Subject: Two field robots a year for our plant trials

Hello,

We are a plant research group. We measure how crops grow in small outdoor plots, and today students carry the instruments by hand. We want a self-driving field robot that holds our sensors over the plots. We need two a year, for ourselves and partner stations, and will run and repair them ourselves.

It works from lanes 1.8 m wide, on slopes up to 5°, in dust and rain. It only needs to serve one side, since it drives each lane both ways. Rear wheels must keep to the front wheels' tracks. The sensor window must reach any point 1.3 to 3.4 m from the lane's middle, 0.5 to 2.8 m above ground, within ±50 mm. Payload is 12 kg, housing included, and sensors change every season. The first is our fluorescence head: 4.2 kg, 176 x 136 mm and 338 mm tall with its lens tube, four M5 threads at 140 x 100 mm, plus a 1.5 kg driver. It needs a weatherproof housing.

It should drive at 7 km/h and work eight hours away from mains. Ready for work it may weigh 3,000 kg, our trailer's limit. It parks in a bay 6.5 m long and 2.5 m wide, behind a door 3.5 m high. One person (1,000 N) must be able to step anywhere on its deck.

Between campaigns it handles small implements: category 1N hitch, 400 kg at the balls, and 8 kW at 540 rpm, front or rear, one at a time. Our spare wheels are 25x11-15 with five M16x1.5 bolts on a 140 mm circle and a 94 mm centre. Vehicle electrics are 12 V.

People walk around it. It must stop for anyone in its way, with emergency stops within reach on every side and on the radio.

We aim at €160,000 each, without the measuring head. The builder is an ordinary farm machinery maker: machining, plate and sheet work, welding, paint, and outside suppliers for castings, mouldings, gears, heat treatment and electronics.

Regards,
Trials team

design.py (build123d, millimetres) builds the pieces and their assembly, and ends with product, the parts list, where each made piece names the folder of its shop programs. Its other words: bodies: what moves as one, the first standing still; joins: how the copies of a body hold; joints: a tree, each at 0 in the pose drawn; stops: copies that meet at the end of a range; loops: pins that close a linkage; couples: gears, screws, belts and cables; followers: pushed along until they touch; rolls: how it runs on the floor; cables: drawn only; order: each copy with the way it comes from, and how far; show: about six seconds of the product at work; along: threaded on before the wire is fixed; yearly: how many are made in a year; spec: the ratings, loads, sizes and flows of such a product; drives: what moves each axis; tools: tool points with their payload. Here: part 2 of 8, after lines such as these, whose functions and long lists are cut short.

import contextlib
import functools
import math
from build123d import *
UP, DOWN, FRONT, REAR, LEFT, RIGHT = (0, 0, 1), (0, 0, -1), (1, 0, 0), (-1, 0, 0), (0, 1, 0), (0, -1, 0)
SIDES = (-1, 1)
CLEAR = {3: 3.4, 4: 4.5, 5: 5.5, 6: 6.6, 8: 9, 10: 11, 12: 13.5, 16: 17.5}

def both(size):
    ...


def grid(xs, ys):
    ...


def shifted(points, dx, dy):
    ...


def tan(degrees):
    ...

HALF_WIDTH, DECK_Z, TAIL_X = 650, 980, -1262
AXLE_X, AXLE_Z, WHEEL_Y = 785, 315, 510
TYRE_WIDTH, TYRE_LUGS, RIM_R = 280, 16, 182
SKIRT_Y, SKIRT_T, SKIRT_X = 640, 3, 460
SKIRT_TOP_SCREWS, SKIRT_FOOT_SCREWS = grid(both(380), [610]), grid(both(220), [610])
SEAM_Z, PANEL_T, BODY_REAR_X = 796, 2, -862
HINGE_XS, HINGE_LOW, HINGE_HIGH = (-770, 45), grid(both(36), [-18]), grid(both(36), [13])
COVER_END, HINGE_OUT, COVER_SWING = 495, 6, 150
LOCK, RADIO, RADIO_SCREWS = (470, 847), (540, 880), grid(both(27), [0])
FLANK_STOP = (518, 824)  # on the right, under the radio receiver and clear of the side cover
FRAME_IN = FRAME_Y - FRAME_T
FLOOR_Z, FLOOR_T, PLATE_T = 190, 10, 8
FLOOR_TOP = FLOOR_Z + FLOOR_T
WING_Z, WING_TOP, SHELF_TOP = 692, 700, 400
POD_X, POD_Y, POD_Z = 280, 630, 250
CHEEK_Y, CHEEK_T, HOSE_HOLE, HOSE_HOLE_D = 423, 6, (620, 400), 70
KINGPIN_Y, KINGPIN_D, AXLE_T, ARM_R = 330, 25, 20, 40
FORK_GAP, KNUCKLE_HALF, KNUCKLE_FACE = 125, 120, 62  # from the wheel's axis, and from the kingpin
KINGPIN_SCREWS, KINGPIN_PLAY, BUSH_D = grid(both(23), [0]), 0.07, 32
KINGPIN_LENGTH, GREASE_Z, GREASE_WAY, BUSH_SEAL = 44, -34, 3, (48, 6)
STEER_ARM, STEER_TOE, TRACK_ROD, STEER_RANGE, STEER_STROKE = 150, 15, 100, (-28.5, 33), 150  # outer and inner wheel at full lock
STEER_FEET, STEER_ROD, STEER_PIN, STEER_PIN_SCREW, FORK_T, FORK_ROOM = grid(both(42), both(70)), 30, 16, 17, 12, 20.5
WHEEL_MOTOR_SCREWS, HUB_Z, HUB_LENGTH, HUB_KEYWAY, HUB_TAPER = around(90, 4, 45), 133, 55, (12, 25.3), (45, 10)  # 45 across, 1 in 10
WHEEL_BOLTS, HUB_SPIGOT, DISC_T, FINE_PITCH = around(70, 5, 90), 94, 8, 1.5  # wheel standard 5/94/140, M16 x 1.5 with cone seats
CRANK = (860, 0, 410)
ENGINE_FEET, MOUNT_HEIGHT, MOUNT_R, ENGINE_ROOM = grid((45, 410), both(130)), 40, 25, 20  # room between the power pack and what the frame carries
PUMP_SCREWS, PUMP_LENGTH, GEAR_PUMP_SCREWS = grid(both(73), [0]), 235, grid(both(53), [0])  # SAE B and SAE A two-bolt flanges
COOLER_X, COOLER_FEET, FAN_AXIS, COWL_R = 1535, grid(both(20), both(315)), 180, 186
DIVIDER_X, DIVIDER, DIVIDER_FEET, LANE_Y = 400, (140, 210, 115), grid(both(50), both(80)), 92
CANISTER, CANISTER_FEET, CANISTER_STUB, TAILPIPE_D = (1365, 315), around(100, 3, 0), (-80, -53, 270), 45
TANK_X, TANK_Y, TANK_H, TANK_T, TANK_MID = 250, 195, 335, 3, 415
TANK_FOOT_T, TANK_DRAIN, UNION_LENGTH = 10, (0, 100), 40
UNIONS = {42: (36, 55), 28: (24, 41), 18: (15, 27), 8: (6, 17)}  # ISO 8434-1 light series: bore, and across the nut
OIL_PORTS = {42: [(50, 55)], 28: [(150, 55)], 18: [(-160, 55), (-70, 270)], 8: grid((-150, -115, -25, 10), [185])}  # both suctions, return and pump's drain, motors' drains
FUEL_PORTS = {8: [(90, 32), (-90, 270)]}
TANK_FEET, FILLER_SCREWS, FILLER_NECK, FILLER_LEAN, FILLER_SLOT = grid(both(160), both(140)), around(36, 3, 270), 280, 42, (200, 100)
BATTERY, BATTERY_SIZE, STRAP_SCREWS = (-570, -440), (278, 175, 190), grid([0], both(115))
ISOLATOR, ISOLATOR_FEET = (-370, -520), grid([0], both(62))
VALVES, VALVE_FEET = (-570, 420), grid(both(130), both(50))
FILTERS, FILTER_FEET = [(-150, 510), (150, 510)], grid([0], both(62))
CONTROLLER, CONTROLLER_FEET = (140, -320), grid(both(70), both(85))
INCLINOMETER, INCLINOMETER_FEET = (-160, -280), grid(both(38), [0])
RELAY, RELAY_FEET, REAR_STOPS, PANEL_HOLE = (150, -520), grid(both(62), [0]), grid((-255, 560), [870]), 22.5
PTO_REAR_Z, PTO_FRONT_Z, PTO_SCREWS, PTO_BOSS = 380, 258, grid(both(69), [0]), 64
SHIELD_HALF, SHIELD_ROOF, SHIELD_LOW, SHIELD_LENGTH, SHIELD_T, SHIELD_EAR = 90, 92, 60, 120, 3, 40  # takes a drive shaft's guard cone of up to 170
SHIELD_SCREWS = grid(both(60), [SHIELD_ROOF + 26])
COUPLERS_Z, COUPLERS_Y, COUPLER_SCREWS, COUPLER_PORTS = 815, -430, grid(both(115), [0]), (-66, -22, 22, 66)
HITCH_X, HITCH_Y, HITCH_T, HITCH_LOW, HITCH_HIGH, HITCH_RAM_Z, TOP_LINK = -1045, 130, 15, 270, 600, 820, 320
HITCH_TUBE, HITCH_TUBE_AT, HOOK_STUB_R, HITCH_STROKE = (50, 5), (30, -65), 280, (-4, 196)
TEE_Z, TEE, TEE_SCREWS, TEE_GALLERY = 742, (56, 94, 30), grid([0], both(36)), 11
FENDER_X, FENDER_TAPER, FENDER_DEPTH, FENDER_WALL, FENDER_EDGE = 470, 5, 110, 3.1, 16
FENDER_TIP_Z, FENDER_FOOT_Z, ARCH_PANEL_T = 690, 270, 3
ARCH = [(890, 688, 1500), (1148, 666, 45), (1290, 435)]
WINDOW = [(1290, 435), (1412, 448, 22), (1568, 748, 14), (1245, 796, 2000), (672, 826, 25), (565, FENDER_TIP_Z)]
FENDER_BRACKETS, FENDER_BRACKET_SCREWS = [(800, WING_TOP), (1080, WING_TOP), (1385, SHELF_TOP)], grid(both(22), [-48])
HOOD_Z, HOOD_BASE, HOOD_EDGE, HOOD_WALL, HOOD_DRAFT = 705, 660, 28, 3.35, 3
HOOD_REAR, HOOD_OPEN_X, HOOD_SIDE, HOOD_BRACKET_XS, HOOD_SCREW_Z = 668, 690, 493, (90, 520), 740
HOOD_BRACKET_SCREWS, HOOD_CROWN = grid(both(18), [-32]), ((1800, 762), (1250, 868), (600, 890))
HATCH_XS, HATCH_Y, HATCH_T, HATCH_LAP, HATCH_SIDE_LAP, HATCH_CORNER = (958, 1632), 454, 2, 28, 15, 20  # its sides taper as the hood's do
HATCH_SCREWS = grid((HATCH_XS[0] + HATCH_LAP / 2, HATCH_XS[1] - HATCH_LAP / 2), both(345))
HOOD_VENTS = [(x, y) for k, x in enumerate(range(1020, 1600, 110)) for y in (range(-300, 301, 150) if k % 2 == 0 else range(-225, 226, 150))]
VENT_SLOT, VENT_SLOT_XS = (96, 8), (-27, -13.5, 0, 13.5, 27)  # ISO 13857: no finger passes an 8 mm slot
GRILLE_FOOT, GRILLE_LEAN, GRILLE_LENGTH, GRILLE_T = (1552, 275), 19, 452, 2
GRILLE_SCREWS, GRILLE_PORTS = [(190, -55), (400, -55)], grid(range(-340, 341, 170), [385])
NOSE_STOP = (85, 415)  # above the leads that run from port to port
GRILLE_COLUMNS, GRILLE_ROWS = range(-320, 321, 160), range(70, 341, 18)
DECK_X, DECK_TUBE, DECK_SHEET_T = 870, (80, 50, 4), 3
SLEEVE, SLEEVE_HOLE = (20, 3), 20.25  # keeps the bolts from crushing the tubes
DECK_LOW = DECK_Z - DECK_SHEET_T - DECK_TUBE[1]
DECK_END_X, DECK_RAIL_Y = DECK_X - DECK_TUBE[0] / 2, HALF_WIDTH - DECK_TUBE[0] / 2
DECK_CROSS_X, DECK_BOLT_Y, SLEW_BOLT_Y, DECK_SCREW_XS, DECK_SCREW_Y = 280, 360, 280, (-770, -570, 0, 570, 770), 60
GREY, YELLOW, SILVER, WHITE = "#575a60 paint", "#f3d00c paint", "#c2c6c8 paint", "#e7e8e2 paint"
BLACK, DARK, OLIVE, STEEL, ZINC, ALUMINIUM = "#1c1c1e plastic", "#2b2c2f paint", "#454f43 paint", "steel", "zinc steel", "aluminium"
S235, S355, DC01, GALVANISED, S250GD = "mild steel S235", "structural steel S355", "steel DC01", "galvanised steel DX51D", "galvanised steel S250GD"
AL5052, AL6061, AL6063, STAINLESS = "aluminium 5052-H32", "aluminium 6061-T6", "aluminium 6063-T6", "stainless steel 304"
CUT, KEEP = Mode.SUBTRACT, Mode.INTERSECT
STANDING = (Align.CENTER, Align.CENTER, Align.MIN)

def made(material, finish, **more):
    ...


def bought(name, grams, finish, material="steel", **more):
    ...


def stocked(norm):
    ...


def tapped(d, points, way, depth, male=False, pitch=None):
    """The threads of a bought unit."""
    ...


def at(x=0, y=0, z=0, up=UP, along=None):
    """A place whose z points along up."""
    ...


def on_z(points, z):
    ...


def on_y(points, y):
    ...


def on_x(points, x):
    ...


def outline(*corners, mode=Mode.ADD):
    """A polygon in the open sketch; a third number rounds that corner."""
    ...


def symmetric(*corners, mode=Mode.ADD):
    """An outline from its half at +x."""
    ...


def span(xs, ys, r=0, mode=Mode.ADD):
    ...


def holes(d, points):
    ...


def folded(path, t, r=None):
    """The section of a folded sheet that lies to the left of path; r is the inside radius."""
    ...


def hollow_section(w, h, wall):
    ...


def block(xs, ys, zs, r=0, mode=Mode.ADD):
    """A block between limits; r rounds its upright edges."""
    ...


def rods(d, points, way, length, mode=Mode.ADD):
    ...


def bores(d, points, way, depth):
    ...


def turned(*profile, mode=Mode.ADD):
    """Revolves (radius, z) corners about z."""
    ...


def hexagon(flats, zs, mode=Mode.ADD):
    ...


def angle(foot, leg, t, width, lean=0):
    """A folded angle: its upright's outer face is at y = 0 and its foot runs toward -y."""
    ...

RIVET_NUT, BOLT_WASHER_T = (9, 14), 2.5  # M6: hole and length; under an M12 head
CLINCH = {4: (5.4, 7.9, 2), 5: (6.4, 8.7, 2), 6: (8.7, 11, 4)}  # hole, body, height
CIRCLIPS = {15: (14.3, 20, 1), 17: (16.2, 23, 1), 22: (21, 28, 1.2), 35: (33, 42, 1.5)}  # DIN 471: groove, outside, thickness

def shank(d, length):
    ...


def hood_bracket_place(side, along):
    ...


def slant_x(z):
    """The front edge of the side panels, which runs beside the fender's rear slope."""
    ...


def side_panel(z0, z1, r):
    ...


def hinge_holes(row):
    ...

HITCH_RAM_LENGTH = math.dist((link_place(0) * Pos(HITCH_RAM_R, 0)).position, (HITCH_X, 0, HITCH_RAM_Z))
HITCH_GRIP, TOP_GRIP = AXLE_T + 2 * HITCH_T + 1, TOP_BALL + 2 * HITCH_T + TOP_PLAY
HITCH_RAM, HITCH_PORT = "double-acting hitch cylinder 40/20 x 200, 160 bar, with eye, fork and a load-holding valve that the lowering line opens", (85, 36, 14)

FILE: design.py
@bought("hydraulic distributor block, two galleries of three G1/4 ports, 250 bar", 1000, ZINC)
def make_tee_block():  # one gallery feeds the rod sides of both hitch rams, the other both piston sides
    width, height, depth = TEE
    with BuildPart() as tee:
        block(both(width / 2), both(height / 2), (0, depth), 3)
        bores(CLEAR[6], on_z(TEE_SCREWS, 0), UP, depth)
    return tee.part


@bought(HITCH_RAM, 2300, DARK)
def make_hitch_barrel():
    x, y, z = HITCH_PORT
    with BuildPart() as barrel:
        rods(46, [(0, 0, -AXLE_T / 2)], UP, AXLE_T)
        block((0, 52), both(16), both(AXLE_T / 2))
        rods(50, [(52, 0, 0)], FRONT, 256)
        block((x - 22, x + 22), (20, y + 12), both(z), 3)
        rods(10, [(x, 29, 0)], FRONT, 205)  # pipe to the rod's side
        bores(40, [(62, 0, 0)], FRONT, 24 + HITCH_STROKE[1] - HITCH_STROKE[0])
        bores(20.1, [(62, 0, 0)], FRONT, 256)
        bores(22.4, [(0, 0, -AXLE_T / 2)], UP, AXLE_T)
    return barrel.part


@bought(HITCH_RAM, 1800, "chrome")
def make_hitch_rod():
    piston, pin = 62 - HITCH_STROKE[0], HITCH_RAM_LENGTH
    with BuildPart() as rod:
        rods(39.9, [(piston, 0, 0)], FRONT, 24)
        rods(20, [(piston, 0, 0)], FRONT, pin - 90 - piston)
        with BuildSketch():
            outline((pin - 99, -22), (pin + 24, -22, 20), (pin + 24, 22, 20), (pin - 99, 22))
            holes(22.4, [(pin, 0)])
        extrude(amount=HITCH_GRIP / 2, both=True)
        block((pin - 86, pin + 25), both(23), both(HITCH_GRIP / 2 - HITCH_T), mode=CUT)
    return rod.part


def hitch_pin(d, clip, grip):
    r, neck, groove, end = d / 2, clip / 2, CIRCLIPS[clip][0] / 2, -grip - 0.3
    far = end - CIRCLIPS[clip][2] - 0.1
    step = [(r, end + 2), (neck, end + 1)] if clip < d else []
    turned((0, 6), (r + 4, 6), (r + 5, 5), (r + 5, 0), (r, 0), *step, (neck, end), (groove, end), (groove, far), (neck, far), (neck, end - 5), (neck - 1, end - 6), (0, end - 6))


@made("steel C45", ZINC)
def make_lower_pin():
    with BuildPart() as pin:
        hitch_pin(22, 22, HITCH_GRIP)
    return pin.part


@made("steel C45", ZINC)
def make_top_pin():
    with BuildPart() as pin:
        hitch_pin(19, 17, TOP_GRIP)
    return pin.part


PTO_UNIT = "power take-off motor, orbital 80 cm3, 540 rpm, 1 3/8 inch six-spline stub"


@bought(PTO_UNIT, 6500, DARK, threads=tapped(PTO_BOSS, [(0, 0, 24)], DOWN, 10, male=True, pitch=2))
def make_take_off_motor():
    with BuildPart() as motor:
        with BuildSketch():
            symmetric((88, -16, 14), (88, 16, 14), (0, 62, 55))
            symmetric((88, 16, 14), (88, -16, 14), (0, -62, 55))
            holes(CLEAR[10], PTO_SCREWS)
        extrude(amount=14)
        turned((0, -125), (44, -125, 6), (44, -30), (47.5, -30), (47.5, 0), (PTO_BOSS / 2, 0), (PTO_BOSS / 2, 24), (0, 24))
        bores(35.2, [(0, 0, 24)], DOWN, 100)
    return motor.part


@bought(PTO_UNIT, 1100, STEEL)
def make_take_off_shaft():
    with BuildPart() as shaft:
        turned((0, -75.8), (17.5, -75.8), (17.5, 88), (15, 92), (0, 92))
        with Locations((0, 0, 66)), PolarLocations(18, 6):
            Box(7, 8, 60, mode=CUT)
    return shaft.part


@bought(f"screw-on guard cap M{PTO_BOSS}x2 for a power take-off stub", 70, BLACK, "PP", threads=tapped(PTO_BOSS, [(0, 0, 14)], UP, 10, pitch=2))
def make_take_off_cap():
    r = PTO_BOSS / 2
    with BuildPart() as cap:
        turned((r, 14), (r + 4, 14), (r + 4, 98, 6), (0, 98), (0, 95), (r, 95, 3))
    return cap.part


@made(S235, DARK)
def make_take_off_shield():  # the master shield; its cheeks prop it on the frame, and the drive shaft's guard is chained to their holes
    half, roof, t = SHIELD_HALF, SHIELD_ROOF, SHIELD_T
    with BuildPart() as shield:
        with BuildSketch(Plane.XY.offset(3 * t)):
            folded([(-half, -SHIELD_LOW), (-half, roof), (half, roof), (half, -SHIELD_LOW)], t)
        extrude(amount=SHIELD_LENGTH - 3 * t)
        for side in SIDES:
            block((side * half, side * (half + t)), (-SHIELD_LOW, roof - 4 * t), (0, 3 * t))
        with BuildSketch(Plane.YZ):
            folded([(roof, 3 * t), (roof, 0), (roof + SHIELD_EAR, 0)], t)
        extrude(amount=half - 4 * t, both=True)
        fillet(shield.edges().filter_by(Axis.X).group_by(Axis.Y)[0].group_by(Axis.Z)[-1], 30)
        bores(CLEAR[8], on_z(SHIELD_SCREWS, 0), UP, t)
        bores(14, [(-half - t, 40, SHIELD_LENGTH - 25)], FRONT, 2 * (half + t))
    return shield.part


@bought("coupler block, four 1/2 inch push-pull couplers ISO 7241 A", 3600, ZINC)
def make_coupler_block():
    with BuildPart() as couplers:
        block(both(130), both(32), (0, 20), 8)
        rods(34, on_z(grid(COUPLER_PORTS, [0]), -25), UP, 100)
        bores(20, on_z(grid(COUPLER_PORTS, [0]), 75), DOWN, 30)
        bores(CLEAR[8], on_z(COUPLER_SCREWS, 0), UP, 20)
    return couplers.part


# ---------------------------------------------------------------- Steering and wheels: a corner's origin is where kingpin and wheel axis cross

KNUCKLE_IN = KNUCKLE_FACE - AXLE_T
LUG_Z = KNUCKLE_HALF - AXLE_T
ROD_EYE_Y = KINGPIN_Y - STEER_TOE - TRACK_ROD
RAM_Z = 32


@made(S355, DARK)
def make_knuckle_plate():
    with BuildPart() as plate:
        with BuildSketch():
            span(both(95), both(KNUCKLE_HALF), 30)
            holes(126, [(0, 0)])
            holes(12, WHEEL_MOTOR_SCREWS)
        extrude(amount=AXLE_T)
    return plate.part


@made(S355, DARK)
def make_knuckle_lug():
    with BuildPart() as lug:
        with BuildSketch():
            symmetric((36, -ARM_R, 32), (62, KNUCKLE_IN))
            holes(BUSH_D, [(0, 0)])
        extrude(amount=AXLE_T / 2, both=True)
    return lug.part


@made(S355, DARK)
def make_steering_arm():
    with BuildPart() as arm:
        with BuildSketch():
            outline((36, -ARM_R, 32), (62, KNUCKLE_IN), (-62, KNUCKLE_IN), (-70, 22, 15), (-STEER_ARM - 22, 20 - STEER_TOE, 19), (-STEER_ARM - 22, -22 - STEER_TOE, 19))
            holes(BUSH_D, [(0, 0)])
            holes(STEER_PIN, [(-STEER_ARM, -STEER_TOE)])
        extrude(amount=AXLE_T / 2, both=True)
    return arm.part


@made(S355, DARK)
def make_steering_cheek():  # forms a fork with the steering arm
    x, y = -STEER_ARM, -STEER_TOE
    with BuildPart() as cheek:
        with BuildSketch():
            outline((30, KNUCKLE_IN), (-90, KNUCKLE_IN), (x - 22, y + 20, 19), (x - 22, y - 22, 19), (x + 45, y - 22, 40), (30, KNUCKLE_IN - 22, 15))
            holes(STEER_PIN, [(x, y)])
            holes(6, [(x + STEER_PIN_SCREW, y)])
        extrude(amount=FORK_T / 2, both=True)
    return cheek.part


@made("phosphor bronze", "bronze")
def make_kingpin_bush():  # its bore closes by 0.05 when pressed in, and its collar is faced at fitting for 0.4 of end play
    bore, seat, collar, rim = KINGPIN_D / 2 + 0.025, BUSH_D / 2 + 0.025, FORK_GAP - KNUCKLE_HALF - 0.2, BUSH_SEAL[0] / 2
    with BuildPart() as bush:
        turned((bore, collar), (rim - 0.5, collar), (rim, collar - 0.5), (rim, 0), (seat, 0), (seat, -22), (seat - 0.5, -23), (0, -23), (0, -AXLE_T), (bore, -AXLE_T))
    return bush.part


@stocked("ORING {}x{}".format(*BUSH_SEAL))
def make_kingpin_seal():  # keeps soil from the collar, and lets spent grease out
    with BuildPart() as seal:
        Torus(sum(BUSH_SEAL) / 2, BUSH_SEAL[1] / 2)
    return seal.part


@made("alloy steel 42CrMo4", "blackened steel")
def make_kingpin():  # grease passes down its axis, and across into a groove in the middle of the bush
    r, groove = (KINGPIN_D - KINGPIN_PLAY) / 2, (GREASE_Z + 2.5, GREASE_Z - 2.5)
    with BuildPart() as pin:
        turned((0, 8), (33, 8), (34, 7), (34, 0), (r, 0), (r, groove[0]), (r - 1, groove[0]), (r - 1, groove[1]), (r, groove[1]), (r, 1 - KINGPIN_LENGTH), (r - 1, -KINGPIN_LENGTH), (0, -KINGPIN_LENGTH))
        bores(CLEAR[8], on_z(KINGPIN_SCREWS, 0), UP, 8)
        turned((0, 8), (3, 8), (3, 0), (2.5, 0), (2.5, GREASE_Z - 2), (0, GREASE_Z - 2 - 2.5 * tan(31)), mode=CUT)
        bores(GREASE_WAY, [(0, -r, GREASE_Z)], LEFT, 2 * r)
    return pin.part


@bought("grease nipple DIN 71412 A M6", 3, ZINC, threads=tapped(6, [(0, 0, 0)], DOWN, 5.5, male=True))
def make_grease_nipple():
    with BuildPart() as nipple:
        hexagon(7, (0, 3))
        turned((0, 3), (2.4, 3), (2.4, 6), (3.25, 7.5), (2, 10.5), (0, 10.5))
        shank(6, 5.5)
    return nipple.part


WHEEL_MOTOR = "orbital wheel motor 315 cm3, 250 bar, with 1:10 taper shaft, taper roller bearings, cassette seal, spring-applied brake and speed sensor"


@bought(WHEEL_MOTOR, 22000, DARK, "cast iron")
def make_wheel_motor():
    with BuildPart() as motor:
        turned((0, -157), (56, -157, 6), (56, -112), (61, -112), (61, -62), (57, -62), (57, -22), (62.5, -22), (62.5, 18), (59, 18), (59, 100), (46, 128), (0, 128))
        block(both(80), both(80), (0, 18), 16)
        bores(CLEAR[12], on_z(WHEEL_MOTOR_SCREWS, 0), UP, 18)
        bores(50.2, [(0, 0, 128)], DOWN, 180)
    return motor.part


HUB_END = HUB_LENGTH + DISC_T


def taper_r(z):
    return (HUB_TAPER[0] - z / HUB_TAPER[1]) / 2


@bought(WHEEL_MOTOR, 3400, STEEL, threads=tapped(30, [(0, 0, HUB_Z + HUB_END + 22)], DOWN, 25, male=True, pitch=2))
def make_wheel_shaft():
    cone, end = HUB_END - 3, HUB_Z + HUB_END + 22
    with BuildPart() as shaft:
        turned((0, -51.8), (25, -51.8), (25, HUB_Z - 4), (taper_r(-4), HUB_Z - 4), (taper_r(cone), HUB_Z + cone), (15, HUB_Z + cone), (15, end - 1), (14, end), (0, end))
        block((15, HUB_KEYWAY[1] - 0.3), both(5.97), (HUB_Z + 6, HUB_Z + cone - 4))  # key DIN 6885 12 x 8
    return shaft.part


@made("steel C45", DARK)
def make_wheel_hub():  # the nut draws it up the taper, which then carries 1480 N m by friction
    flange, spigot = HUB_LENGTH - 16, HUB_SPIGOT / 2 - 0.1
    with BuildPart() as hub:
        turned((taper_r(0), 0), (37, 0), (38, 1), (38, flange - 4), (42, flange), (89, flange), (90, flange + 1), (90, HUB_LENGTH - 1), (89, HUB_LENGTH), (spigot, HUB_LENGTH), (spigot, HUB_END - 1), (spigot - 1, HUB_END), (taper_r(HUB_END), HUB_END))
        block((0, HUB_KEYWAY[1]), both(HUB_KEYWAY[0] / 2), (0, HUB_END), mode=CUT)
        bores(16, on_z(WHEEL_BOLTS, flange), UP, 16)
    return hub.part


@bought("self-locking collar nut M30x2, tightened to 500 N m", 170, ZINC, threads=tapped(30, [(0, 0, 0)], UP, 19, pitch=2))
def make_hub_nut():
    with BuildPart() as collar:
        hexagon(41, (4, 19))
        rods(58, [(0, 0, 0)], UP, 4)
        bores(30, [(0, 0, 0)], UP, 19)
    return collar.part


WHEEL_CONE = ((9, -7), (13, 0))  # the 60 degree seat of a wheel bolt, under the disc's face


@bought("wheel bolt M16x1.5x24 with 60 degree cone seat", 80, "blackened steel", threads=tapped(16, [(0, 0, -DISC_T)], DOWN, 16, male=True, pitch=FINE_PITCH))
def make_wheel_bolt():
    with BuildPart() as bolt:
        hexagon(22, (2, 14))
        turned((0, WHEEL_CONE[0][1]), *WHEEL_CONE, (WHEEL_CONE[1][0], 2), (0, 2))
        shank(16, 24)
    return bolt.part


WHEEL = "wheel: traction tyre 25x11-15 on a steel rim 5/94/140 with cone seats"
DISC_Z = KINGPIN_Y + KNUCKLE_FACE + HUB_Z + HUB_LENGTH - WHEEL_Y


@bought(WHEEL, 14000, "#9a9d9f paint")
def make_rim():
    r = RIM_R
    with BuildPart() as rim:
        turned((r + 16, -126), (r + 16, -120), (r, -120), (r, -70), (r - 10, -55), (r - 10, 55), (r, 70), (r, 120), (r + 16, 120), (r + 16, 126), (r - 5, 126, 6), (r - 5, 72), (r - 15, 57), (r - 15, -57), (r - 5, -72), (r - 5, -126, 6))
        turned((HUB_SPIGOT / 2, DISC_Z), (104, DISC_Z, 10), (r - 14, 22), (r - 12, 32), (107, DISC_Z + DISC_T, 18), (HUB_SPIGOT / 2, DISC_Z + DISC_T))
        (hole, low), (mouth, _) = WHEEL_CONE
        bores(2 * hole, on_z(WHEEL_BOLTS, DISC_Z), UP, DISC_T)
        with Locations(*on_z(WHEEL_BOLTS, DISC_Z + DISC_T + low)):
            Cone(hole, mouth, -low, align=STANDING, mode=CUT)
    return rim.part


@bought(WHEEL, 21000, "#4a433d rubber", "rubber")
def make_tyre():
    half, bead = TYRE_WIDTH / 2, RIM_R + 16
    with BuildPart() as tyre:
        for side in SIDES:
            with BuildSketch(Plane.YZ.offset(235)) as lug:
                outline((-14, side * -8), (16, side * -8), (66, side * 62), (98, side * half), (64, side * half), (36, side * 70))
            bar = extrude(lug.sketch, 90, dir=FRONT, mode=Mode.PRIVATE)
            with PolarLocations(0, TYRE_LUGS, start_angle=side * 90 / TYRE_LUGS):
                add(bar)
        turned((250, 1 - half), (AXLE_Z - 5, 1 - half, 20), (AXLE_Z, -40, 300), (AXLE_Z, 40, 300), (AXLE_Z - 5, half - 1, 20), (250, half - 1), mode=KEEP)
        turned((RIM_R, -120), (bead + 3, -120), (235, -half, 40), (288, 12 - half, 32), (288, half - 12, 32), (235, half, 40), (bead + 3, 120), (RIM_R, 120))
        for side in SIDES:  # rim guard ribs
            turned((210, side * 122), (211, side * 132, 2), (218, side * 135.5, 2), (221, side * 126))
        turned((RIM_R - 1, -100), (235, -124, 30), (274, -114, 24), (274, 114, 24), (235, 124, 30), (RIM_R - 1, 100), mode=CUT)
    return tyre.part


STEERING_RAM = f"through-rod steering cylinder 50/{STEER_ROD} x {STEER_STROKE}, 160 bar, with two forks and position sensor"


@bought(STEERING_RAM, 2900, DARK, threads=tapped(10, on_z(STEER_FEET, 0), UP, 18))
def make_steering_barrel():
    with BuildPart() as barrel:
        rods(60, [(0, -100, RAM_Z)], LEFT, 200)
        for side in SIDES:
            block(both(55), (side * 55, side * 85), (0, 30))
        bores(STEER_ROD + 0.1, [(0, -100, RAM_Z)], LEFT, 200)
        bores(50, [(0, -STEER_STROKE / 2 - 10, RAM_Z)], LEFT, STEER_STROKE + 20)
        bores(10, on_z(STEER_FEET, 0), UP, 18)
    return barrel.part


EYE_TOP = AXLE_Z - LUG_Z - FLOOR_TOP
FORK_TOP = EYE_TOP + FORK_ROOM + FORK_T
ROD_PIN_SCREWS = on_z(grid([STEER_PIN_SCREW], both(ROD_EYE_Y)), FORK_TOP)


@bought(STEERING_RAM, 3300, "chrome", threads=tapped(6, ROD_PIN_SCREWS, DOWN, FORK_T))
def make_steering_rod():
    with BuildPart() as rod:
        rods(STEER_ROD, [(0, 24 - ROD_EYE_Y, RAM_Z)], LEFT, 2 * ROD_EYE_Y - 48)
        rods(49.9, [(0, -10, RAM_Z)], LEFT, 20)
        for side in SIDES:
            block(both(25), (side * (ROD_EYE_Y - 33), side * (ROD_EYE_Y + 20)), (2, FORK_TOP), 10)
            block(both(26), (side * (ROD_EYE_Y - 21), side * (ROD_EYE_Y + 21)), (EYE_TOP, EYE_TOP + FORK_ROOM), mode=CUT)
        bores(STEER_PIN, on_z(grid([0], both(ROD_EYE_Y)), 0), UP, FORK_TOP)
        bores(6, ROD_PIN_SCREWS, DOWN, FORK_T)
    return rod.part


@bought("track rod 100 mm with two 16 mm spherical eyes", 480, ZINC)
def make_track_rod():
    with BuildPart() as rod:
        rods(38, on_z([(0, 0), (0, TRACK_ROD)], 0.1), UP, 19.8)
        rods(17, [(0, 0, 10)], LEFT, TRACK_ROD)
        bores(16.05, on_z([(0, 0), (0, TRACK_ROD)], 0), UP, 20)
    return rod.part


STEER_SHANK, STEER_PIN_LENGTH = STEER_PIN - 0.04, FORK_TOP - 3


@made("alloy steel 42CrMo4", "blackened steel")
def make_steering_pin():  # in double shear; one screw through its head keeps it in
    r, length = STEER_SHANK / 2, STEER_PIN_LENGTH
    with BuildPart() as pin:
        turned((0, 5), (23, 5), (24, 4), (24, 0), (r, 0), (r, 1 - length), (r - 1, -length), (0, -length))
        bores(CLEAR[6], [(STEER_PIN_SCREW, 0, 0)], UP, 5)
    return pin.part


# ---------------------------------------------------------------- Engine and hydraulics

FOOT_Z = FLOOR_TOP + MOUNT_HEIGHT - CRANK[2]


@bought("captive cone mount 50x40, M10 stud and thread, 400 N/mm each way, with steel stops at 3 mm each way", 320, "black rubber", threads=tapped(10, [(0, 0, 0)], DOWN, 23, male=True) + tapped(10, [(0, 0, MOUNT_HEIGHT)], DOWN, 15))
def make_engine_mount():
    with BuildPart() as mount:
        turned((0, 0), (MOUNT_R, 0), (MOUNT_R, 27, 2), (18, 27), (16, MOUNT_HEIGHT - 6), (MOUNT_R - 2, MOUNT_HEIGHT - 6), (MOUNT_R - 2, MOUNT_HEIGHT), (0, MOUNT_HEIGHT))
        shank(10, 23)
        bores(10, [(0, 0, MOUNT_HEIGHT)], DOWN, 15)
    return mount.part


@bought("four-cylinder turbo diesel engine 45 kW, with SAE 6 flywheel housing, starter, ringed and guarded fan, heat shield, 12 V stop solenoid and 12 V 150 A alternator", 227000, "#3d4a5c paint", "cast iron", threads=tapped(12, on_x(PUMP_SCREWS, 0), FRONT, 28))
def make_engine():
    ring = COWL_R - ENGINE_ROOM
    with BuildPart() as engine:
        rods(308, [(0, 0, 0)], FRONT, 90)
        with BuildSketch(Plane.YZ.offset(90)):
            symmetric((85, -195, 15), (95, -90), (115, -80), (115, 60), (90, 140), (90, 250), (110, 255), (110, 335), (80, 340), (70, 390, 20))
        extrude(amount=400)
        block((490, 540), both(90), (-70, 260), 15)
        for x, y in ENGINE_FEET:  # the rear pair is on the flywheel housing, so that all four carry alike with the pumps on
            block((x - 30, x + 30), (0.6 * y, math.copysign(FRAME_IN - ENGINE_ROOM, y)), (FOOT_Z, FOOT_Z + 12), 8)
            block((x - 30, x + 30), (0.6 * y, 0.8 * y), (FOOT_Z, -100), 8)
        rods(130, [(540, 0, 0)], FRONT, 30)
        rods(80, [(540, 0, FAN_AXIS)], FRONT, 80)
        with Locations(at(605, 0, FAN_AXIS, up=FRONT)), PolarLocations(94, 7):
            Box(128, 60, 4, rotation=(25, 0, 0))
        with BuildSketch(Plane.YZ.offset(584)):  # finger guard, with 8 between its rings
            with Locations((0, FAN_AXIS)):
                for r in range(ring, 44, -11):
                    Circle(r)
                    Circle(r - 3, mode=CUT)
                for turn in (45, 135):
                    Rectangle(2 * ring - 2, 8, rotation=turn)
        extrude(amount=3)
        with BuildSketch(Plane.YZ.offset(587)):  # the fan's ring moves with the engine, inside the cooler's cowl
            with Locations((0, FAN_AXIS)):
                Circle(ring)
                Circle(ring - 2, mode=CUT)
        extrude(amount=33)
        with BuildSketch(Plane.YZ.offset(110)):  # heat shield over manifold and turbocharger
            folded([(60, 376), (235, 376), (272, 340), (272, 315)], 2)
        extrude(amount=370)
        block((405, 490), (205, 280), (310, 380), mode=CUT)  # clear of the silencer
        rods(70, [(120, 140, 290), (120, -140, 290)], FRONT, 350)
        rods(120, [(230, 195, 300)], FRONT, 130)
        rods(120, [(400, -140, 215)], FRONT, 150)
        rods(85, [(80, -114, 104)], FRONT, 190)
        rods(80, [(330, 118, 60)], UP, 120)
        rods(45, [(430, 0, 385)], UP, 25)
        bores(101.6, [(0, 0, 0)], FRONT, 14)  # SAE B pilot
        bores(22, [(0, 0, 0)], FRONT, 45)
        bores(12, on_x(PUMP_SCREWS, 0), FRONT, 28)
        bores(CLEAR[10], on_z(ENGINE_FEET, FOOT_Z), UP, 12)
    return engine.part


@bought("axial piston pump 45 cm3, closed loop, electric swash control 12 V, with charge pump", 31000, DARK, "cast iron", threads=tapped(10, on_z(GEAR_PUMP_SCREWS, PUMP_LENGTH), DOWN, 22))
def make_drive_pump():
    with BuildPart() as pump:
        turned((0, -40), (10.9, -40), (10.9, -10), (50.7, -10), (50.7, 0), (56, 0), (56, 60), (0, 60))
        block(both(90), both(24), (0, 16), 20)
        block(both(85), both(80), (60, PUMP_LENGTH), 25)
        block(both(55), (80, 125), (85, 175), 8)
        rods(40, [(-105, 103, 130)], FRONT, 210)
        bores(CLEAR[12], on_z(PUMP_SCREWS, 0), UP, 16)
        bores(82.6, [(0, 0, PUMP_LENGTH)], DOWN, 8)
        bores(10, on_z(GEAR_PUMP_SCREWS, PUMP_LENGTH), DOWN, 22)
    return pump.part


@bought("gear pump 19 cm3, 200 bar, SAE A flange", 3900, ALUMINIUM, "aluminium")
def make_working_pump():
    with BuildPart() as pump:
        rods(82.5, [(0, 0, -6)], UP, 6)
        block(both(66), both(45), (0, 14), 20)
        block(both(40), both(52), (14, 115), 22)
        bores(CLEAR[10], on_z(GEAR_PUMP_SCREWS, 0), UP, 14)
    return pump.part


@bought("four-way flow divider 120 l/min, 250 bar, with 12 V bypass valve: the differential lock", 12000, "#35507a paint", "cast iron", threads=tapped(8, on_z(DIVIDER_FEET, 0), UP, 16))
def make_flow_divider():
    length, width, height = DIVIDER
    with BuildPart() as divider:
        block(both(length / 2), both(width / 2), (0, height), 6)
        rods(36, [(0, -width / 2, 50)], RIGHT, 45)
        bores(8, on_z(DIVIDER_FEET, 0), UP, 16)
    return divider.part


@bought("combined water and oil cooler 580 x 390 with fan cowl", 22000, DARK, "aluminium")
def make_cooler():
    with BuildPart() as cooler:
        block(both(33), both(290), (0, 385), 8)
        block(both(35), both(335), (0, 6), 5)
        with Locations(*[(x, y, 192) for x in both(33) for y in range(-240, 241, 30)]):
            Box(12, 14, 310, mode=CUT)
        rods(45, [(0, 220, 385)], UP, 18)
        rods(2 * COWL_R + 4, [(-33, 0, CRANK[2] + FAN_AXIS - SHELF_TOP)], REAR, 51)
        bores(2 * COWL_R, [(-33, 0, CRANK[2] + FAN_AXIS - SHELF_TOP)], REAR, 51)
        bores(CLEAR[8], on_z(COOLER_FEET, 0), UP, 6)
    return cooler.part


def canister(side, stub_d):
    """Its stub looks toward the engine."""
    x, y, z = CANISTER_STUB
    turned((0, 0), (112, 0), (112, 5), (80, 5), (80, 320, 20), (0, 320))
    rods(stub_d, [(0, 0, z)], (x, side * y, 0), math.hypot(x, y))
    bores(CLEAR[8], on_z(CANISTER_FEET, 0), UP, 5)


@bought("cyclone air filter 6 inch with foot", 2600, BLACK, "PP")
def make_air_filter():  # its element, 120 x 280, is drawn upward through the hood's hatch
    with BuildPart() as housing:
        canister(-1, 60)
        rods(168, [(0, 0, 215)], UP, 16)
    return housing.part


@bought("insulated exhaust silencer 160 x 320 with spark arrester, foot and tailpipe", 7500, "stainless steel", "stainless steel")
def make_silencer():
    with BuildPart() as silencer:
        canister(1, 50)
        rods(TAILPIPE_D, [(0, 0, 0)], DOWN, 100)
        bores(TAILPIPE_D - 3, [(0, 0, -100)], UP, 130)
    return silencer.part


TANK_R = 4


def tank_trough(ports):
    with BuildSketch(Plane.YZ) as section:
        folded([(-TANK_Y, TANK_H), (-TANK_Y, 0), (TANK_Y, 0), (TANK_Y, TANK_H)], TANK_T, TANK_R)
    extrude(section.sketch, TANK_X + 8, both=True)
    for size, places in ports.items():
        bores(size + 0.4, on_y(places, -TANK_Y), LEFT, TANK_T)
    bores(20, on_z([TANK_DRAIN], 0), UP, TANK_T)


@made(S235, DARK)
def make_tank_trough():  # of the oil tank
    with BuildPart() as trough:
        tank_trough(OIL_PORTS)
    return trough.part


@made(S235, DARK)
def make_fuel_trough():
    with BuildPart() as trough:
        tank_trough(FUEL_PORTS)
    return trough.part


@made(S235, DARK)
def make_tank_top():
    with BuildPart() as top:
        with BuildSketch(Plane.XZ):
            folded([(TANK_X, TANK_T), (TANK_X, TANK_H - 6), (-TANK_X, TANK_H - 6), (-TANK_X, TANK_T)], TANK_T, TANK_R)
        extrude(amount=TANK_Y - TANK_T, both=True)
        with BuildSketch(Plane.YZ):
            span(both(TANK_Y - TANK_T), (TANK_T, 2 * TANK_H), TANK_R)
        extrude(amount=TANK_X, both=True, mode=KEEP)
        bores(50, [(0, 0, TANK_H)], DOWN, 20)
        bores(CLINCH[5][0], on_z(FILLER_SCREWS, TANK_H), DOWN, 20)
    return top.part


def union(size):
    """Welded into a tank's wall; it is drawn with the swivel nut of its hose."""
    bore, flats = UNIONS[size]
    turned((0, -TANK_T), (size / 2, -TANK_T), (size / 2, 0), (size / 2 + 4, 0), (size / 2 + 4, UNION_LENGTH), (0, UNION_LENGTH))
    hexagon(flats, (UNION_LENGTH - 20, UNION_LENGTH))
    bores(bore, [(0, 0, -TANK_T)], UP, TANK_T + UNION_LENGTH)

@bought("weld-on 24 degree union ISO 8434-1 42L", 450, STEEL)
def make_suction_union():  # 49 l/min at 0.8 m/s
    with BuildPart() as fitting:
        union(42)
    return fitting.part


@bought("weld-on 24 degree union ISO 8434-1 28L", 220, STEEL)
def make_charge_union():  # 25 l/min at 0.9 m/s
    with BuildPart() as fitting:
        union(28)
    return fitting.part


@bought("weld-on 24 degree union ISO 8434-1 18L", 110, STEEL)
def make_return_union():
    with BuildPart() as fitting:
        union(18)
    return fitting.part


@bought("weld-on 24 degree union ISO 8434-1 8L", 45, STEEL)
def make_small_union():
    with BuildPart() as fitting:
        union(8)
    return fitting.part


DRAIN_BOSS_T = TANK_FOOT_T - 1


@bought("weld-on boss M18x1.5", 40, STEEL, threads=tapped(18, [(0, 0, 0)], UP, DRAIN_BOSS_T))
def make_drain_boss():
    with BuildPart() as boss:
        turned((9, 0), (17, 0), (17, DRAIN_BOSS_T), (9, DRAIN_BOSS_T))
    return boss.part


@bought("drain plug DIN 908 M18x1.5 with bonded seal", 35, ZINC, threads=tapped(18, [(0, 0, 0)], DOWN, 10, male=True))
def make_drain_plug():
    with BuildPart() as plug:
        rods(24, [(0, 0, 0)], UP, 5.5)
        shank(18, 10)
        hexagon(8, (-1, 5.5), CUT)
    return plug.part


@made(S235, DARK)
def make_tank_foot():
    with BuildPart() as foot:
        with BuildSketch():
            span(both(25), both(175), 5)
            holes(8, [(0, y) for _, y in TANK_FEET[:2]])
        extrude(amount=TANK_FOOT_T)
    return foot.part


@bought("filler breather with strainer, dipstick, slanted neck and cork gasket, 50 mm", 520, BLACK)
def make_filler():  # neck and dipstick point out through the side cover's opening, wherever the boom stands
    lean = (0, math.sin(math.radians(FILLER_LEAN)), math.cos(math.radians(FILLER_LEAN)))
    with BuildPart() as filler:
        rods(44, [(0, 0, 0)], lean, FILLER_NECK)
        rods(58, [tuple(Vector(lean) * (FILLER_NECK - 28))], lean, 28)
        split(bisect_by=Plane.XY)
        turned((0, -12), (24, -12), (24, 0), (44, 0), (44, 3), (23, 3), (23, 18), (0, 18))
        bores(CLEAR[5], on_z(FILLER_SCREWS, 0), UP, 3)
    return filler.part


@bought("starter battery 12 V 74 Ah", 18000, BLACK, "PP")
def make_battery():
    length, width, height = BATTERY_SIZE
    with BuildPart() as battery:
        block(both(length / 2), both(width / 2), (0, height), 8)
        fillet(battery.edges().group_by(Axis.Z)[-1], 5)
        rods(18, on_z(grid(both(105), [55]), height), UP, 18)
    return battery.part


@bought("battery isolator 12 V 300 A with fuses: 125 A for the mast, 25 A for the stop relay, 5 A for the vehicle controller", 620, BLACK, "PA6")
def make_isolator():
    with BuildPart() as isolator:
        block(both(25), both(72), (0, 5), 8)
        block(both(35), both(52), (5, 70), 6)
        rods(40, [(0, -20, 70)], UP, 12)
        block(both(4), (-48, 8), (82, 105), 3)
        bores(CLEAR[6], on_z(ISOLATOR_FEET, 0), UP, 5)
    return isolator.part


@made(S235, DARK)
def make_battery_stop():
    with BuildPart() as stop:
        with BuildSketch():
            span(both(10), both(60), 4)
        extrude(amount=PLATE_T)
    return stop.part


STRAP_PAD, STRAP_GAP = (150, 12), 8
STRAP_BAR, STRAP_ROOM, STRAP_END, STRAP_BEND = (40, 3), (BATTERY_SIZE[1] / 2 + 0.5, BATTERY_SIZE[2] + STRAP_GAP), 132, 5


@made(S235, ZINC)
def make_battery_strap():
    (width, t), (y, z) = STRAP_BAR, STRAP_ROOM
    with BuildPart() as strap:
        with BuildSketch(Plane.YZ):
            folded([(-STRAP_END, 0), (-y, 0), (-y, z), (y, z), (y, 0), (STRAP_END, 0)], t, STRAP_BEND)
        extrude(amount=width / 2, both=True)
        bores(CLEAR[8], on_z(STRAP_SCREWS, 0), UP, t)
    return strap.part


@bought("self-adhesive firm EPDM foam strip 40 x 12, 0.15 m", 12, "black rubber", "EPDM foam")
def make_battery_pad():  # drawn at its free thickness; the strap squeezes it on the battery's top
    length, thickness = STRAP_PAD
    with BuildPart() as pad:
        block(both(STRAP_BAR[0] / 2), both(length / 2), (-thickness, 0))
    return pad.part


@bought("proportional valve block, seven sections 50 l/min, 12 V 1.5 A coils, with 200 bar relief, section limiters (160 bar for steering, hitch and lift, 140 bar for slew), brake release and normally open dump valves", 25000, "#35507a paint", "cast iron")
def make_valve_block():
    with BuildPart() as valves:
        block(both(145), both(65), (0, 12), 6)
        block(both(115), both(60), (12, 70))
        for x in range(-96, 97, 32):
            block((x - 15, x + 15), both(45), (70, 125))
            rods(28, [(x, -115, 98)], LEFT, 230)
        bores(CLEAR[8], on_z(VALVE_FEET, 0), UP, 12)
    return valves.part


@bought("hydraulic oil filter 10 micron, 100 l/min", 2400, "#d8d8d2 paint")
def make_oil_filter():
    with BuildPart() as housing:
        block(both(45), both(76), (0, 8), 10)
        turned((0, 8), (50, 8), (50, 55), (46, 55), (46, 195, 14), (0, 195))
        bores(CLEAR[8], on_z(FILTER_FEET, 0), UP, 8)
    return housing.part


@bought("mobile controller, 32 bit, 12 V, two CAN buses, 24 valve outputs on a supply of their own", 1400, ALUMINIUM, "aluminium")
def make_vehicle_controller():
    with BuildPart() as controller:
        block(both(82), both(97), (0, 5), 8)
        block(both(76), both(72), (5, 42), 8)
        with Locations(*[(x, 0, 45) for x in range(-60, 61, 15)]):
            Box(4, 120, 6)
        block((-96, -76), both(45), (12, 36), 3)
        bores(CLEAR[6], on_z(CONTROLLER_FEET, 0), UP, 5)
    return controller.part


@bought("two-channel safety relay 12 V, IP67, with monitored reset, three contacts 25 A and two 6 A", 450, "#e8c417 plastic", "PA6")
def make_stop_relay():
    with BuildPart() as relay:
        block(both(72), both(20), (0, 5), 8)
        block(both(52), both(38), (0, 45), 6)
        bores(CLEAR[6], on_z(RELAY_FEET, 0), UP, 5)
    return relay.part


PANEL_STOP = "panel emergency stop 22 mm, IP67, two opening contacts 24 V 3 A"


@bought(PANEL_STOP, 45, "#e9b211 plastic", "PC", threads=tapped(22, [(0, 0, 0)], DOWN, 20, male=True, pitch=1))
def make_panel_stop():
    with BuildPart() as stop:
        turned((6, 12), (14, 12), (20, 3), (20, 0), (11, 0), (11, -20), (10, -20), (10, -45), (0, -45), (0, 2), (9, 2), (9, 6), (6, 6))
    return stop.part


@bought(PANEL_STOP, 15, "#d8402e plastic", "PC")
def make_panel_stop_head():
    with BuildPart() as head:
        turned((0, 2), (9, 2), (9, 6), (6, 6), (6, 12), (12, 12), (12, 18), (20, 21), (20, 33, 6), (0, 35))
    return head.part


RESET, IGNITION = "blue reset button 22 mm, IP67, one closing contact 24 V 3 A", "key switch 22 mm, IP67, off, run and start, 12 V 5 A"
PANEL_THREAD = tapped(22, [(0, 0, 0)], DOWN, 20, male=True, pitch=1)


def switch_body():
    turned((9, 8), (13, 8), (15, 5), (15, 0), (11, 0), (11, -20), (10, -20), (10, -45), (0, -45), (0, -6), (10, -6), (10, 0), (9, 0))


@bought(RESET, 35, BLACK, "PC", threads=PANEL_THREAD)
def make_reset_switch():
    with BuildPart() as switch:
        switch_body()
    return switch.part


@bought(RESET, 5, "#2a55a8 plastic", "PC")
def make_reset_button():
    with BuildPart() as button:
        turned((0, -6), (10, -6), (10, 0), (9, 0), (9, 7), (0, 7))
    return button.part


@bought(IGNITION, 50, "chrome", "zinc", threads=PANEL_THREAD)
def make_key_switch():
    with BuildPart() as switch:
        switch_body()
    return switch.part


@bought(IGNITION, 20, "chrome", "zinc")
def make_key_barrel():  # with its key
    with BuildPart() as barrel:
        turned((0, -6), (10, -6), (10, 0), (9, 0), (9, 8), (0, 8))
        block(both(1.5), both(4), (8, 14))
        rods(24, [(-1.5, 0, 24)], FRONT, 3)
    return barrel.part


@bought("ring nut M22x1 for a panel button", 4, BLACK, "PA6", threads=tapped(22, [(0, 0, 0)], UP, 7, pitch=1))
def make_ring_nut():
    with BuildPart() as ring:
        hexagon(27, (0, 7))
        bores(22, [(0, 0, 0)], UP, 7)
    return ring.part


@bought("two-axis inclinometer, CAN, 12 V", 220, BLACK, "PA6")
def make_inclinometer():
    with BuildPart() as sensor:
        block(both(48), both(25), (0, 5), 8)
        block(both(27), both(25), (5, 30), 4)
        bores(CLEAR[6], on_z(INCLINOMETER_FEET, 0), UP, 5)
    return sensor.part


# ---------------------------------------------------------------- Bodywork

@made(S235, GREY)
def make_skirt():
    low = POD_Z - SKIRT_T
    with BuildPart() as skirt:
        with BuildSketch(Plane.YZ):
            folded([(590, low), (SKIRT_Y, low), (SKIRT_Y, WING_Z), (590, WING_Z)], SKIRT_T)
        extrude(amount=SKIRT_X, both=True)
        with BuildSketch(Plane.XZ):
            symmetric((292, low - 5), (292, 455, 200), (352, 578, 250), (SKIRT_X - 1, 672), (SKIRT_X - 1, WING_Z + 5))
        extrude(amount=HALF_WIDTH, both=True, mode=KEEP)
        bores(CLEAR[6], on_z(SKIRT_FOOT_SCREWS, low) + on_z(SKIRT_TOP_SCREWS, WING_Z - SKIRT_T), UP, SKIRT_T)
    return skirt.part


@made(DC01, YELLOW)
def make_side_band():
    with BuildPart() as band:
        with BuildSketch():
            side_panel(WING_TOP, SEAM_Z - 1, 2)
            holes(CLEAR[5], hinge_holes(HINGE_LOW))
        extrude(amount=PANEL_T / 2, both=True)
    return band.part


COVER_NUTS = hinge_holes(HINGE_HIGH)


@made(DC01, SILVER)
def make_side_cover():
    with BuildPart() as cover:
        with BuildSketch():
            span((BODY_REAR_X, COVER_END), (SEAM_Z + 1, DECK_LOW - 3), 2)
            holes(CLINCH[5][0], COVER_NUTS)
            holes(20.5, [LOCK])
        extrude(amount=PANEL_T / 2, both=True)
    return cover.part


@made(DC01, SILVER)
def make_side_filler():
    low, high = SEAM_Z + 1, DECK_LOW - 3
    with BuildPart() as filler:
        with BuildSketch():
            outline((COVER_END + 3, low, 2), (slant_x(low), low, 2), (slant_x(high), high, 2), (COVER_END + 3, high, 2))
            holes(CLEAR[5], shifted(RADIO_SCREWS, *RADIO))
            holes(PANEL_HOLE, [RADIO])
        extrude(amount=PANEL_T / 2, both=True)
    return filler.part


@made(DC01, SILVER)
def make_right_filler():  # carries a stop button besides the radio receiver
    with BuildPart() as filler:
        add(make_side_filler())
        bores(PANEL_HOLE, [(*FLANK_STOP, -PANEL_T)], UP, 2 * PANEL_T)
    return filler.part


FLAP_HINGE = f"flap hinge 105 x 48 with a stop at {COVER_SWING} degrees"


@bought(FLAP_HINGE, 55, BLACK, "PA6-GF30")
def make_flap_hinge():
    with BuildPart() as hinge:
        block(both(52), (-30, -6), (0, 5), 2)
        for side in SIDES:
            block((side * 12.2, side * 26), (-8, -1), (0, 5))
            rods(11, [(side * 12.2, 0, HINGE_OUT)], (side, 0, 0), 13.8)
        rods(5, [(-13, 0, HINGE_OUT)], FRONT, 26)
        bores(CLEAR[5], on_z(HINGE_LOW, 0), UP, 5)
    return hinge.part


@bought(FLAP_HINGE, 35, SILVER, "PA6-GF30")
def make_flap_leaf():
    with BuildPart() as leaf:
        block(both(52), (6, 20), (0, 3), 2)
        block(both(12), (1, 8), (0, 3))
        rods(11, [(-12, 0, HINGE_OUT)], FRONT, 24)
        bores(5.1, [(-12, 0, HINGE_OUT)], FRONT, 24)
        bores(CLEAR[5], on_z(HINGE_HIGH, 0), UP, 3)
    return leaf.part


PANEL_LOCK, LOCK_DEPTH = "quarter-turn lock M20 with square key, its stops and friction ring inside", 14


@bought(PANEL_LOCK, 35, "chrome", "zinc", threads=tapped(20, [(0, 0, 0)], DOWN, LOCK_DEPTH, male=True))
def make_panel_lock():
    with BuildPart() as lock:
        turned((6, -LOCK_DEPTH), (10, -LOCK_DEPTH), (10, 0), (15, 0), (15, 4), (11, 9), (7.5, 9), (7.5, 0), (6, 0))
    return lock.part


@bought(PANEL_LOCK, 15, "chrome", "zinc", threads=tapped(5, [(0, 0, -LOCK_DEPTH - 3)], UP, 9))
def make_lock_spindle():
    with BuildPart() as spindle:
        turned((0, 2), (7.4, 2), (7.4, 0.05), (5.95, 0.05), (5.95, -LOCK_DEPTH - 0.2), (0, -LOCK_DEPTH - 0.2))
        block(both(4), both(4), (-LOCK_DEPTH - 3, 8))
        bores(5, [(0, 0, -LOCK_DEPTH - 3)], UP, 9)
    return spindle.part


@bought("cam 36 mm for a quarter-turn lock, 8 mm square", 20, ZINC)
def make_lock_cam():
    with BuildPart() as cam:
        block(both(9), (-9, 36), (-LOCK_DEPTH - 3.2, -LOCK_DEPTH - 0.2), 4)
        block(both(9), (23, 36), (-LOCK_DEPTH - 3.2, -PANEL_T - CHEEK_T), 4)
        block(both(4.03), both(4.03), (-2 * LOCK_DEPTH, 0), mode=CUT)
    return cam.part


@bought("radio remote receiver 12 V with stop channel and antenna", 380, "#6d6f5f plastic", "PA6")
def make_radio_receiver():
    with BuildPart() as radio:
        block(both(35), (-30, 22), (0, 3), 4)
        block(both(20), (-30, 22), (3, 19), 3)
        rods(11, [(0, 22, 12)], LEFT, 35)
        rods(5, [(0, 57, 12)], LEFT, 120)
        bores(CLEAR[5], on_z(RADIO_SCREWS, 0), UP, 3)
    return radio.part


@functools.cache
def fender_body(wall):
    """The right fender's outer body, or with wall the room in it; it runs on past the trim lines."""
    top = FENDER_DEPTH - FENDER_EDGE
    with BuildPart() as body:
        with BuildSketch(Plane.XY.offset(-40)):
            with BuildLine():
                Polyline((644, 903), (325, 480), (325, 150), (1478, 150), (1697, 777))
                ThreePointArc((1697, 777), (1200, 876), (644, 903))
            make_face()
        extrude(amount=top + 40, taper=4)
        split(bisect_by=Plane((1596, 750, top), z_dir=(0.6, -0.21, 0.77)), keep=Keep.BOTTOM)
        fillet([e for e in body.edges() if e.geom_type != GeomType.LINE and e.center().Z > top - 1], 28)
        offset(amount=FENDER_EDGE - wall, kind=Kind.ARC)
    return body.part


# The fender's open side: the window and the wheel arch in one line
FENDER_OPENING = [(380, FENDER_TIP_Z), (380, 200), (1332, 200), *WINDOW]


@made("ASA", "#f3d00c plastic")
def make_right_fender():
    with BuildPart() as fender:
        add(fender_body(0))
        add(fender_body(FENDER_WALL), mode=CUT)
        block((380, 1800), (FENDER_FOOT_Z, 1000), (0, 200), mode=KEEP)
        with BuildSketch(Plane.XY.offset(-5)):
            outline(*FENDER_OPENING)
        extrude(amount=200, mode=CUT)
    return fender.part


@made("ASA", "#f3d00c plastic")
def make_left_fender():
    with BuildPart() as fender:
        add(mirror(make_right_fender(), Plane.YZ, mode=Mode.PRIVATE))
    return fender.part


@made(AL5052, GREY)
def make_arch_panel():
    with BuildPart() as panel:
        with BuildSketch():
            outline((535, FENDER_TIP_Z, 3), *ARCH, (1302, 385, 5), (1425, 385, 10), (1580, 758, 10), (1245, 808, 2000), (660, 842, 20))
        extrude(amount=ARCH_PANEL_T / 2, both=True)
    return panel.part


@made(GALVANISED, ZINC)
def make_fender_bracket():
    with BuildPart() as bracket:
        angle(65, 70, 3, 80)
        bores(CLINCH[6][0], on_z(FENDER_BRACKET_SCREWS, 0), UP, 3)
    return bracket.part


def hood_scoop(wall):
    """The hollow between the two raised corners of the nose."""
    with BuildPart(mode=Mode.PRIVATE) as scoop:
        with BuildSketch(Plane.XY.offset(780)):
            span((1692, 1850), both(250), 30)
        extrude(amount=80, taper=-35)
        offset(amount=12 + wall, kind=Kind.ARC)
    return scoop.part


@functools.cache
def hood_body(wall):
    """The hood's outer body, or with wall the room in it."""
    nose_x = 1688
    nose_y = HOOD_SIDE - (nose_x - HOOD_REAR) * tan(FENDER_TAPER)
    with BuildPart() as body:
        with BuildSketch(Plane.XY.offset(HOOD_BASE)):
            with BuildLine():
                Polyline((nose_x, nose_y), (HOOD_REAR, HOOD_SIDE), (HOOD_REAR, -HOOD_SIDE), (nose_x, -nose_y))
                ThreePointArc((nose_x, -nose_y), (1742, 0), (nose_x, nose_y))
            make_face()
        extrude(amount=260, taper=HOOD_DRAFT)
        with BuildSketch(Plane.XZ):
            with BuildLine():
                Polyline(HOOD_CROWN[2], (HOOD_CROWN[2][0], 600), (HOOD_CROWN[0][0], 600), HOOD_CROWN[0])
                ThreePointArc(*HOOD_CROWN)
            make_face()
        extrude(amount=600, both=True, mode=KEEP)
        split(bisect_by=Plane((1738, 0, 712), z_dir=(0.85, 0, 0.53)), keep=Keep.BOTTOM)
        offset(amount=HOOD_EDGE - wall, kind=Kind.ARC)
        add(hood_scoop(wall), mode=CUT)
        fillet(body.edges(Select.NEW), 10 - wall)
    return body.part


HOOD_SCREW = at(0, -(HOOD_SCREW_Z - WING_TOP) * tan(HOOD_DRAFT), HOOD_SCREW_Z - WING_TOP, up=(0, 1, tan(HOOD_DRAFT)))  # on a hood bracket's face
CROWN = Edge.make_three_point_arc(*[(x, 0, z) for x, z in HOOD_CROWN])
HOOD_R = CROWN.radius + HOOD_EDGE


def hatch_plan(end, side, r):
    """The hatch's corners from above, drawn in by so much at its ends and sides."""
    half = [(x, HATCH_Y - side - (x - HATCH_XS[0]) * tan(FENDER_TAPER)) for x in (HATCH_XS[0] + end, HATCH_XS[1] - end)]
    return [(x, -y, r) for x, y in half] + [(x, y, r) for x, y in reversed(half)]


HOOD_OPENING = hatch_plan(HATCH_LAP, HATCH_SIDE_LAP, 12)


def on_hood(x, y, out=0):
    """A place on the hood's crown; its z points out of the skin."""
    slope = math.asin((x - CROWN.arc_center.X) / HOOD_R)
    return Pos(CROWN.arc_center) * Rot(0, math.degrees(slope), 0) * Pos(0, y, HOOD_R + out)


@made("ASA", "#c9ccce plastic")
def make_hood():
    with BuildPart() as hood:
        add(hood_body(0))
        add(hood_body(HOOD_WALL), mode=CUT)
        split(bisect_by=Plane.XY.offset(HOOD_Z))
        split(bisect_by=Plane.YZ.offset(HOOD_OPEN_X))  # open under the deck, so that it draws off forward
        with BuildSketch(Plane.XY.offset(HOOD_Z + 50)):
            outline(*HOOD_OPENING)
        extrude(amount=200, mode=CUT)
        with Locations(*[hood_bracket_place(side, along) * HOOD_SCREW for side in SIDES for along in HOOD_BRACKET_XS], *[on_hood(*p) for p in HATCH_SCREWS]):
            Cylinder(CLEAR[6] / 2, 20, mode=CUT)
    return hood.part


@made(AL5052, "#c9ccce paint")
def make_hood_hatch():  # takes the engine's heat, and comes off for the daily checks and the air filter
    ends = [[on_hood(x, 0, out).position for x in (HATCH_XS[0], sum(HATCH_XS) / 2, HATCH_XS[1])] for out in (0, HATCH_T)]
    under, over = [[(p.X, p.Z) for p in arc] for arc in ends]
    with BuildPart() as hatch:
        with BuildSketch(Plane.XZ):
            with BuildLine():
                for arc in (under, over):
                    ThreePointArc(*arc)
                for k in (0, 2):
                    Line(under[k], over[k])
            make_face()
        extrude(amount=HATCH_Y + 1, both=True)
        for side in SIDES:
            split(bisect_by=Plane((HATCH_XS[0], side * HATCH_Y, 0), z_dir=(tan(FENDER_TAPER), side, 0)), keep=Keep.BOTTOM)
        fillet(hatch.edges().sort_by(SortBy.LENGTH)[:4], HATCH_CORNER)
        with BuildSketch(*[on_hood(x + dx, y) for x, y in HOOD_VENTS for dx in VENT_SLOT_XS]):
            SlotOverall(*VENT_SLOT, rotation=90)
        extrude(amount=2 * HATCH_T, both=True, mode=CUT)
        with Locations(*[on_hood(*p) for p in HATCH_SCREWS]):
            Cylinder(CLEAR[6] / 2, 20, mode=CUT)
    return hatch.part


@bought("nut plate M6 for bonding, 38 x 20", 9, "stainless steel", "stainless steel", threads=tapped(6, [(0, 0, 0)], DOWN, 6))
def make_nut_plate():
    with BuildPart() as plate:
        block(both(19), both(10), (-1.5, 0), 3)
        hexagon(10, (-6, -1.5))
        bores(6, [(0, 0, 0)], DOWN, 6)
    return plate.part


WASHER_T = 1.6


@bought("wide washer ISO 7093 6.4 x 18", 3, ZINC)
def make_wide_washer():
    with BuildPart() as washer:
        turned((3.2, 0), (9, 0), (9, WASHER_T), (3.2, WASHER_T))
    return washer.part


@made(GALVANISED, ZINC)
def make_hood_bracket():
    with BuildPart() as bracket:
        angle(48, 60, 3, 60, HOOD_DRAFT)
        bores(CLEAR[6], on_z(HOOD_BRACKET_SCREWS, 0), UP, 3)
        with Locations(HOOD_SCREW):
            Cylinder(CLINCH[6][0] / 2, 20, mode=CUT)
    return bracket.part


@made(DC01, "#68645a paint")
def make_grille():
    y, notch = CHEEK_Y + GRILLE_T, (SHIELD_HALF + SHIELD_T + 5, 94)  # round the take-off's shield
    with BuildPart() as grille:
        with BuildSketch(Plane.XZ):
            folded([(y, -75), (y, 0), (-y, 0), (-y, -75)], GRILLE_T)
        extrude(amount=-GRILLE_LENGTH)
        for side in SIDES:
            block((side * 400, side * 430), (-1, 150), (-80, 5), mode=CUT)
        with BuildSketch(Plane.XY.offset(-GRILLE_T)):
            with Locations(*[(u, v) for u, v in grid(GRILLE_COLUMNS, GRILLE_ROWS) if abs(u) > 2 * notch[0] or v > notch[1]]):
                SlotOverall(145, 8)
            with Locations(*GRILLE_PORTS):
                Circle(10.25)
            with Locations(NOSE_STOP):
                Circle(PANEL_HOLE / 2)
            span(both(notch[0]), (-20, notch[1]), 8)
        extrude(amount=GRILLE_T, mode=CUT)
        bores(CLEAR[6], on_x(GRILLE_SCREWS, -y), FRONT, 2 * y)
    return grille.part


STEM_THREAD = tapped(20, [(0, 0, 0)], DOWN, 16, male=True)


def round_case():
    turned((0, -16), (10, -16), (10, 0), (23, 0), (23, 10), (17, 12), (15, 22, 10), (0, 24))


@bought("LED marker lamp 12 V 1 W, M20 stem", 60, "#3a2a1c plastic", "PC", threads=STEM_THREAD)
def make_lamp():
    with BuildPart() as lamp:
        round_case()
    return lamp.part


@bought("ultrasonic obstacle sensor 0.2 to 4 m, beam 70 degrees wide, CAN, 12 V, IP67, M20 stem", 60, "#3a2a1c plastic", "PBT", threads=STEM_THREAD)
def make_obstacle_sensor():  # its beam is set level in the leaning grille
    with BuildPart() as sensor:
        round_case()
    return sensor.part


# ---------------------------------------------------------------- Deck frame and boom rest, one weldment

def deck_tube(half, mitred):
    """Lies along z; its x points out of the frame, and its y up."""
    with BuildSketch() as section:
        hollow_section(*DECK_TUBE)
    extrude(section.sketch, half + DECK_TUBE[0] * mitred, both=True)
    for end in SIDES if mitred else ():
        split(bisect_by=Plane((0, 0, end * half), z_dir=(-1, 0, end)), keep=Keep.BOTTOM)


def deck_holes(d, zs, depth=DECK_TUBE[1]):
    bores(d, [(0, DECK_TUBE[1] / 2, z) for z in zs], RIGHT, depth)


@made(S355, GREY)
def make_deck_rail():
    with BuildPart() as rail:
        deck_tube(DECK_END_X, True)
        deck_holes(RIVET_NUT[0], DECK_SCREW_XS, DECK_TUBE[2])
    return rail.part


@made(S355, GREY)
def make_deck_end():
    with BuildPart() as tube:
        deck_tube(DECK_RAIL_Y, True)
        deck_holes(SLEEVE_HOLE, both(DECK_BOLT_Y))
        deck_holes(RIVET_NUT[0], both(DECK_SCREW_Y), DECK_TUBE[2])
    return tube.part


@made(S355, GREY)
def make_deck_cross_tube():
    with BuildPart() as tube:
        deck_tube(HALF_WIDTH - DECK_TUBE[0], False)
        deck_holes(SLEEVE_HOLE, both(DECK_BOLT_Y) + both(SLEW_BOLT_Y))
    return tube.part


CROSS_TUBE_OUT, CROSS_TUBE_IN = DECK_CROSS_X + DECK_TUBE[0] / 2, DECK_CROSS_X - DECK_TUBE[0] / 2
SPINE_HALF = (DECK_X - DECK_TUBE[0] - CROSS_TUBE_OUT) / 2
SPINE_X = CROSS_TUBE_OUT + SPINE_HALF
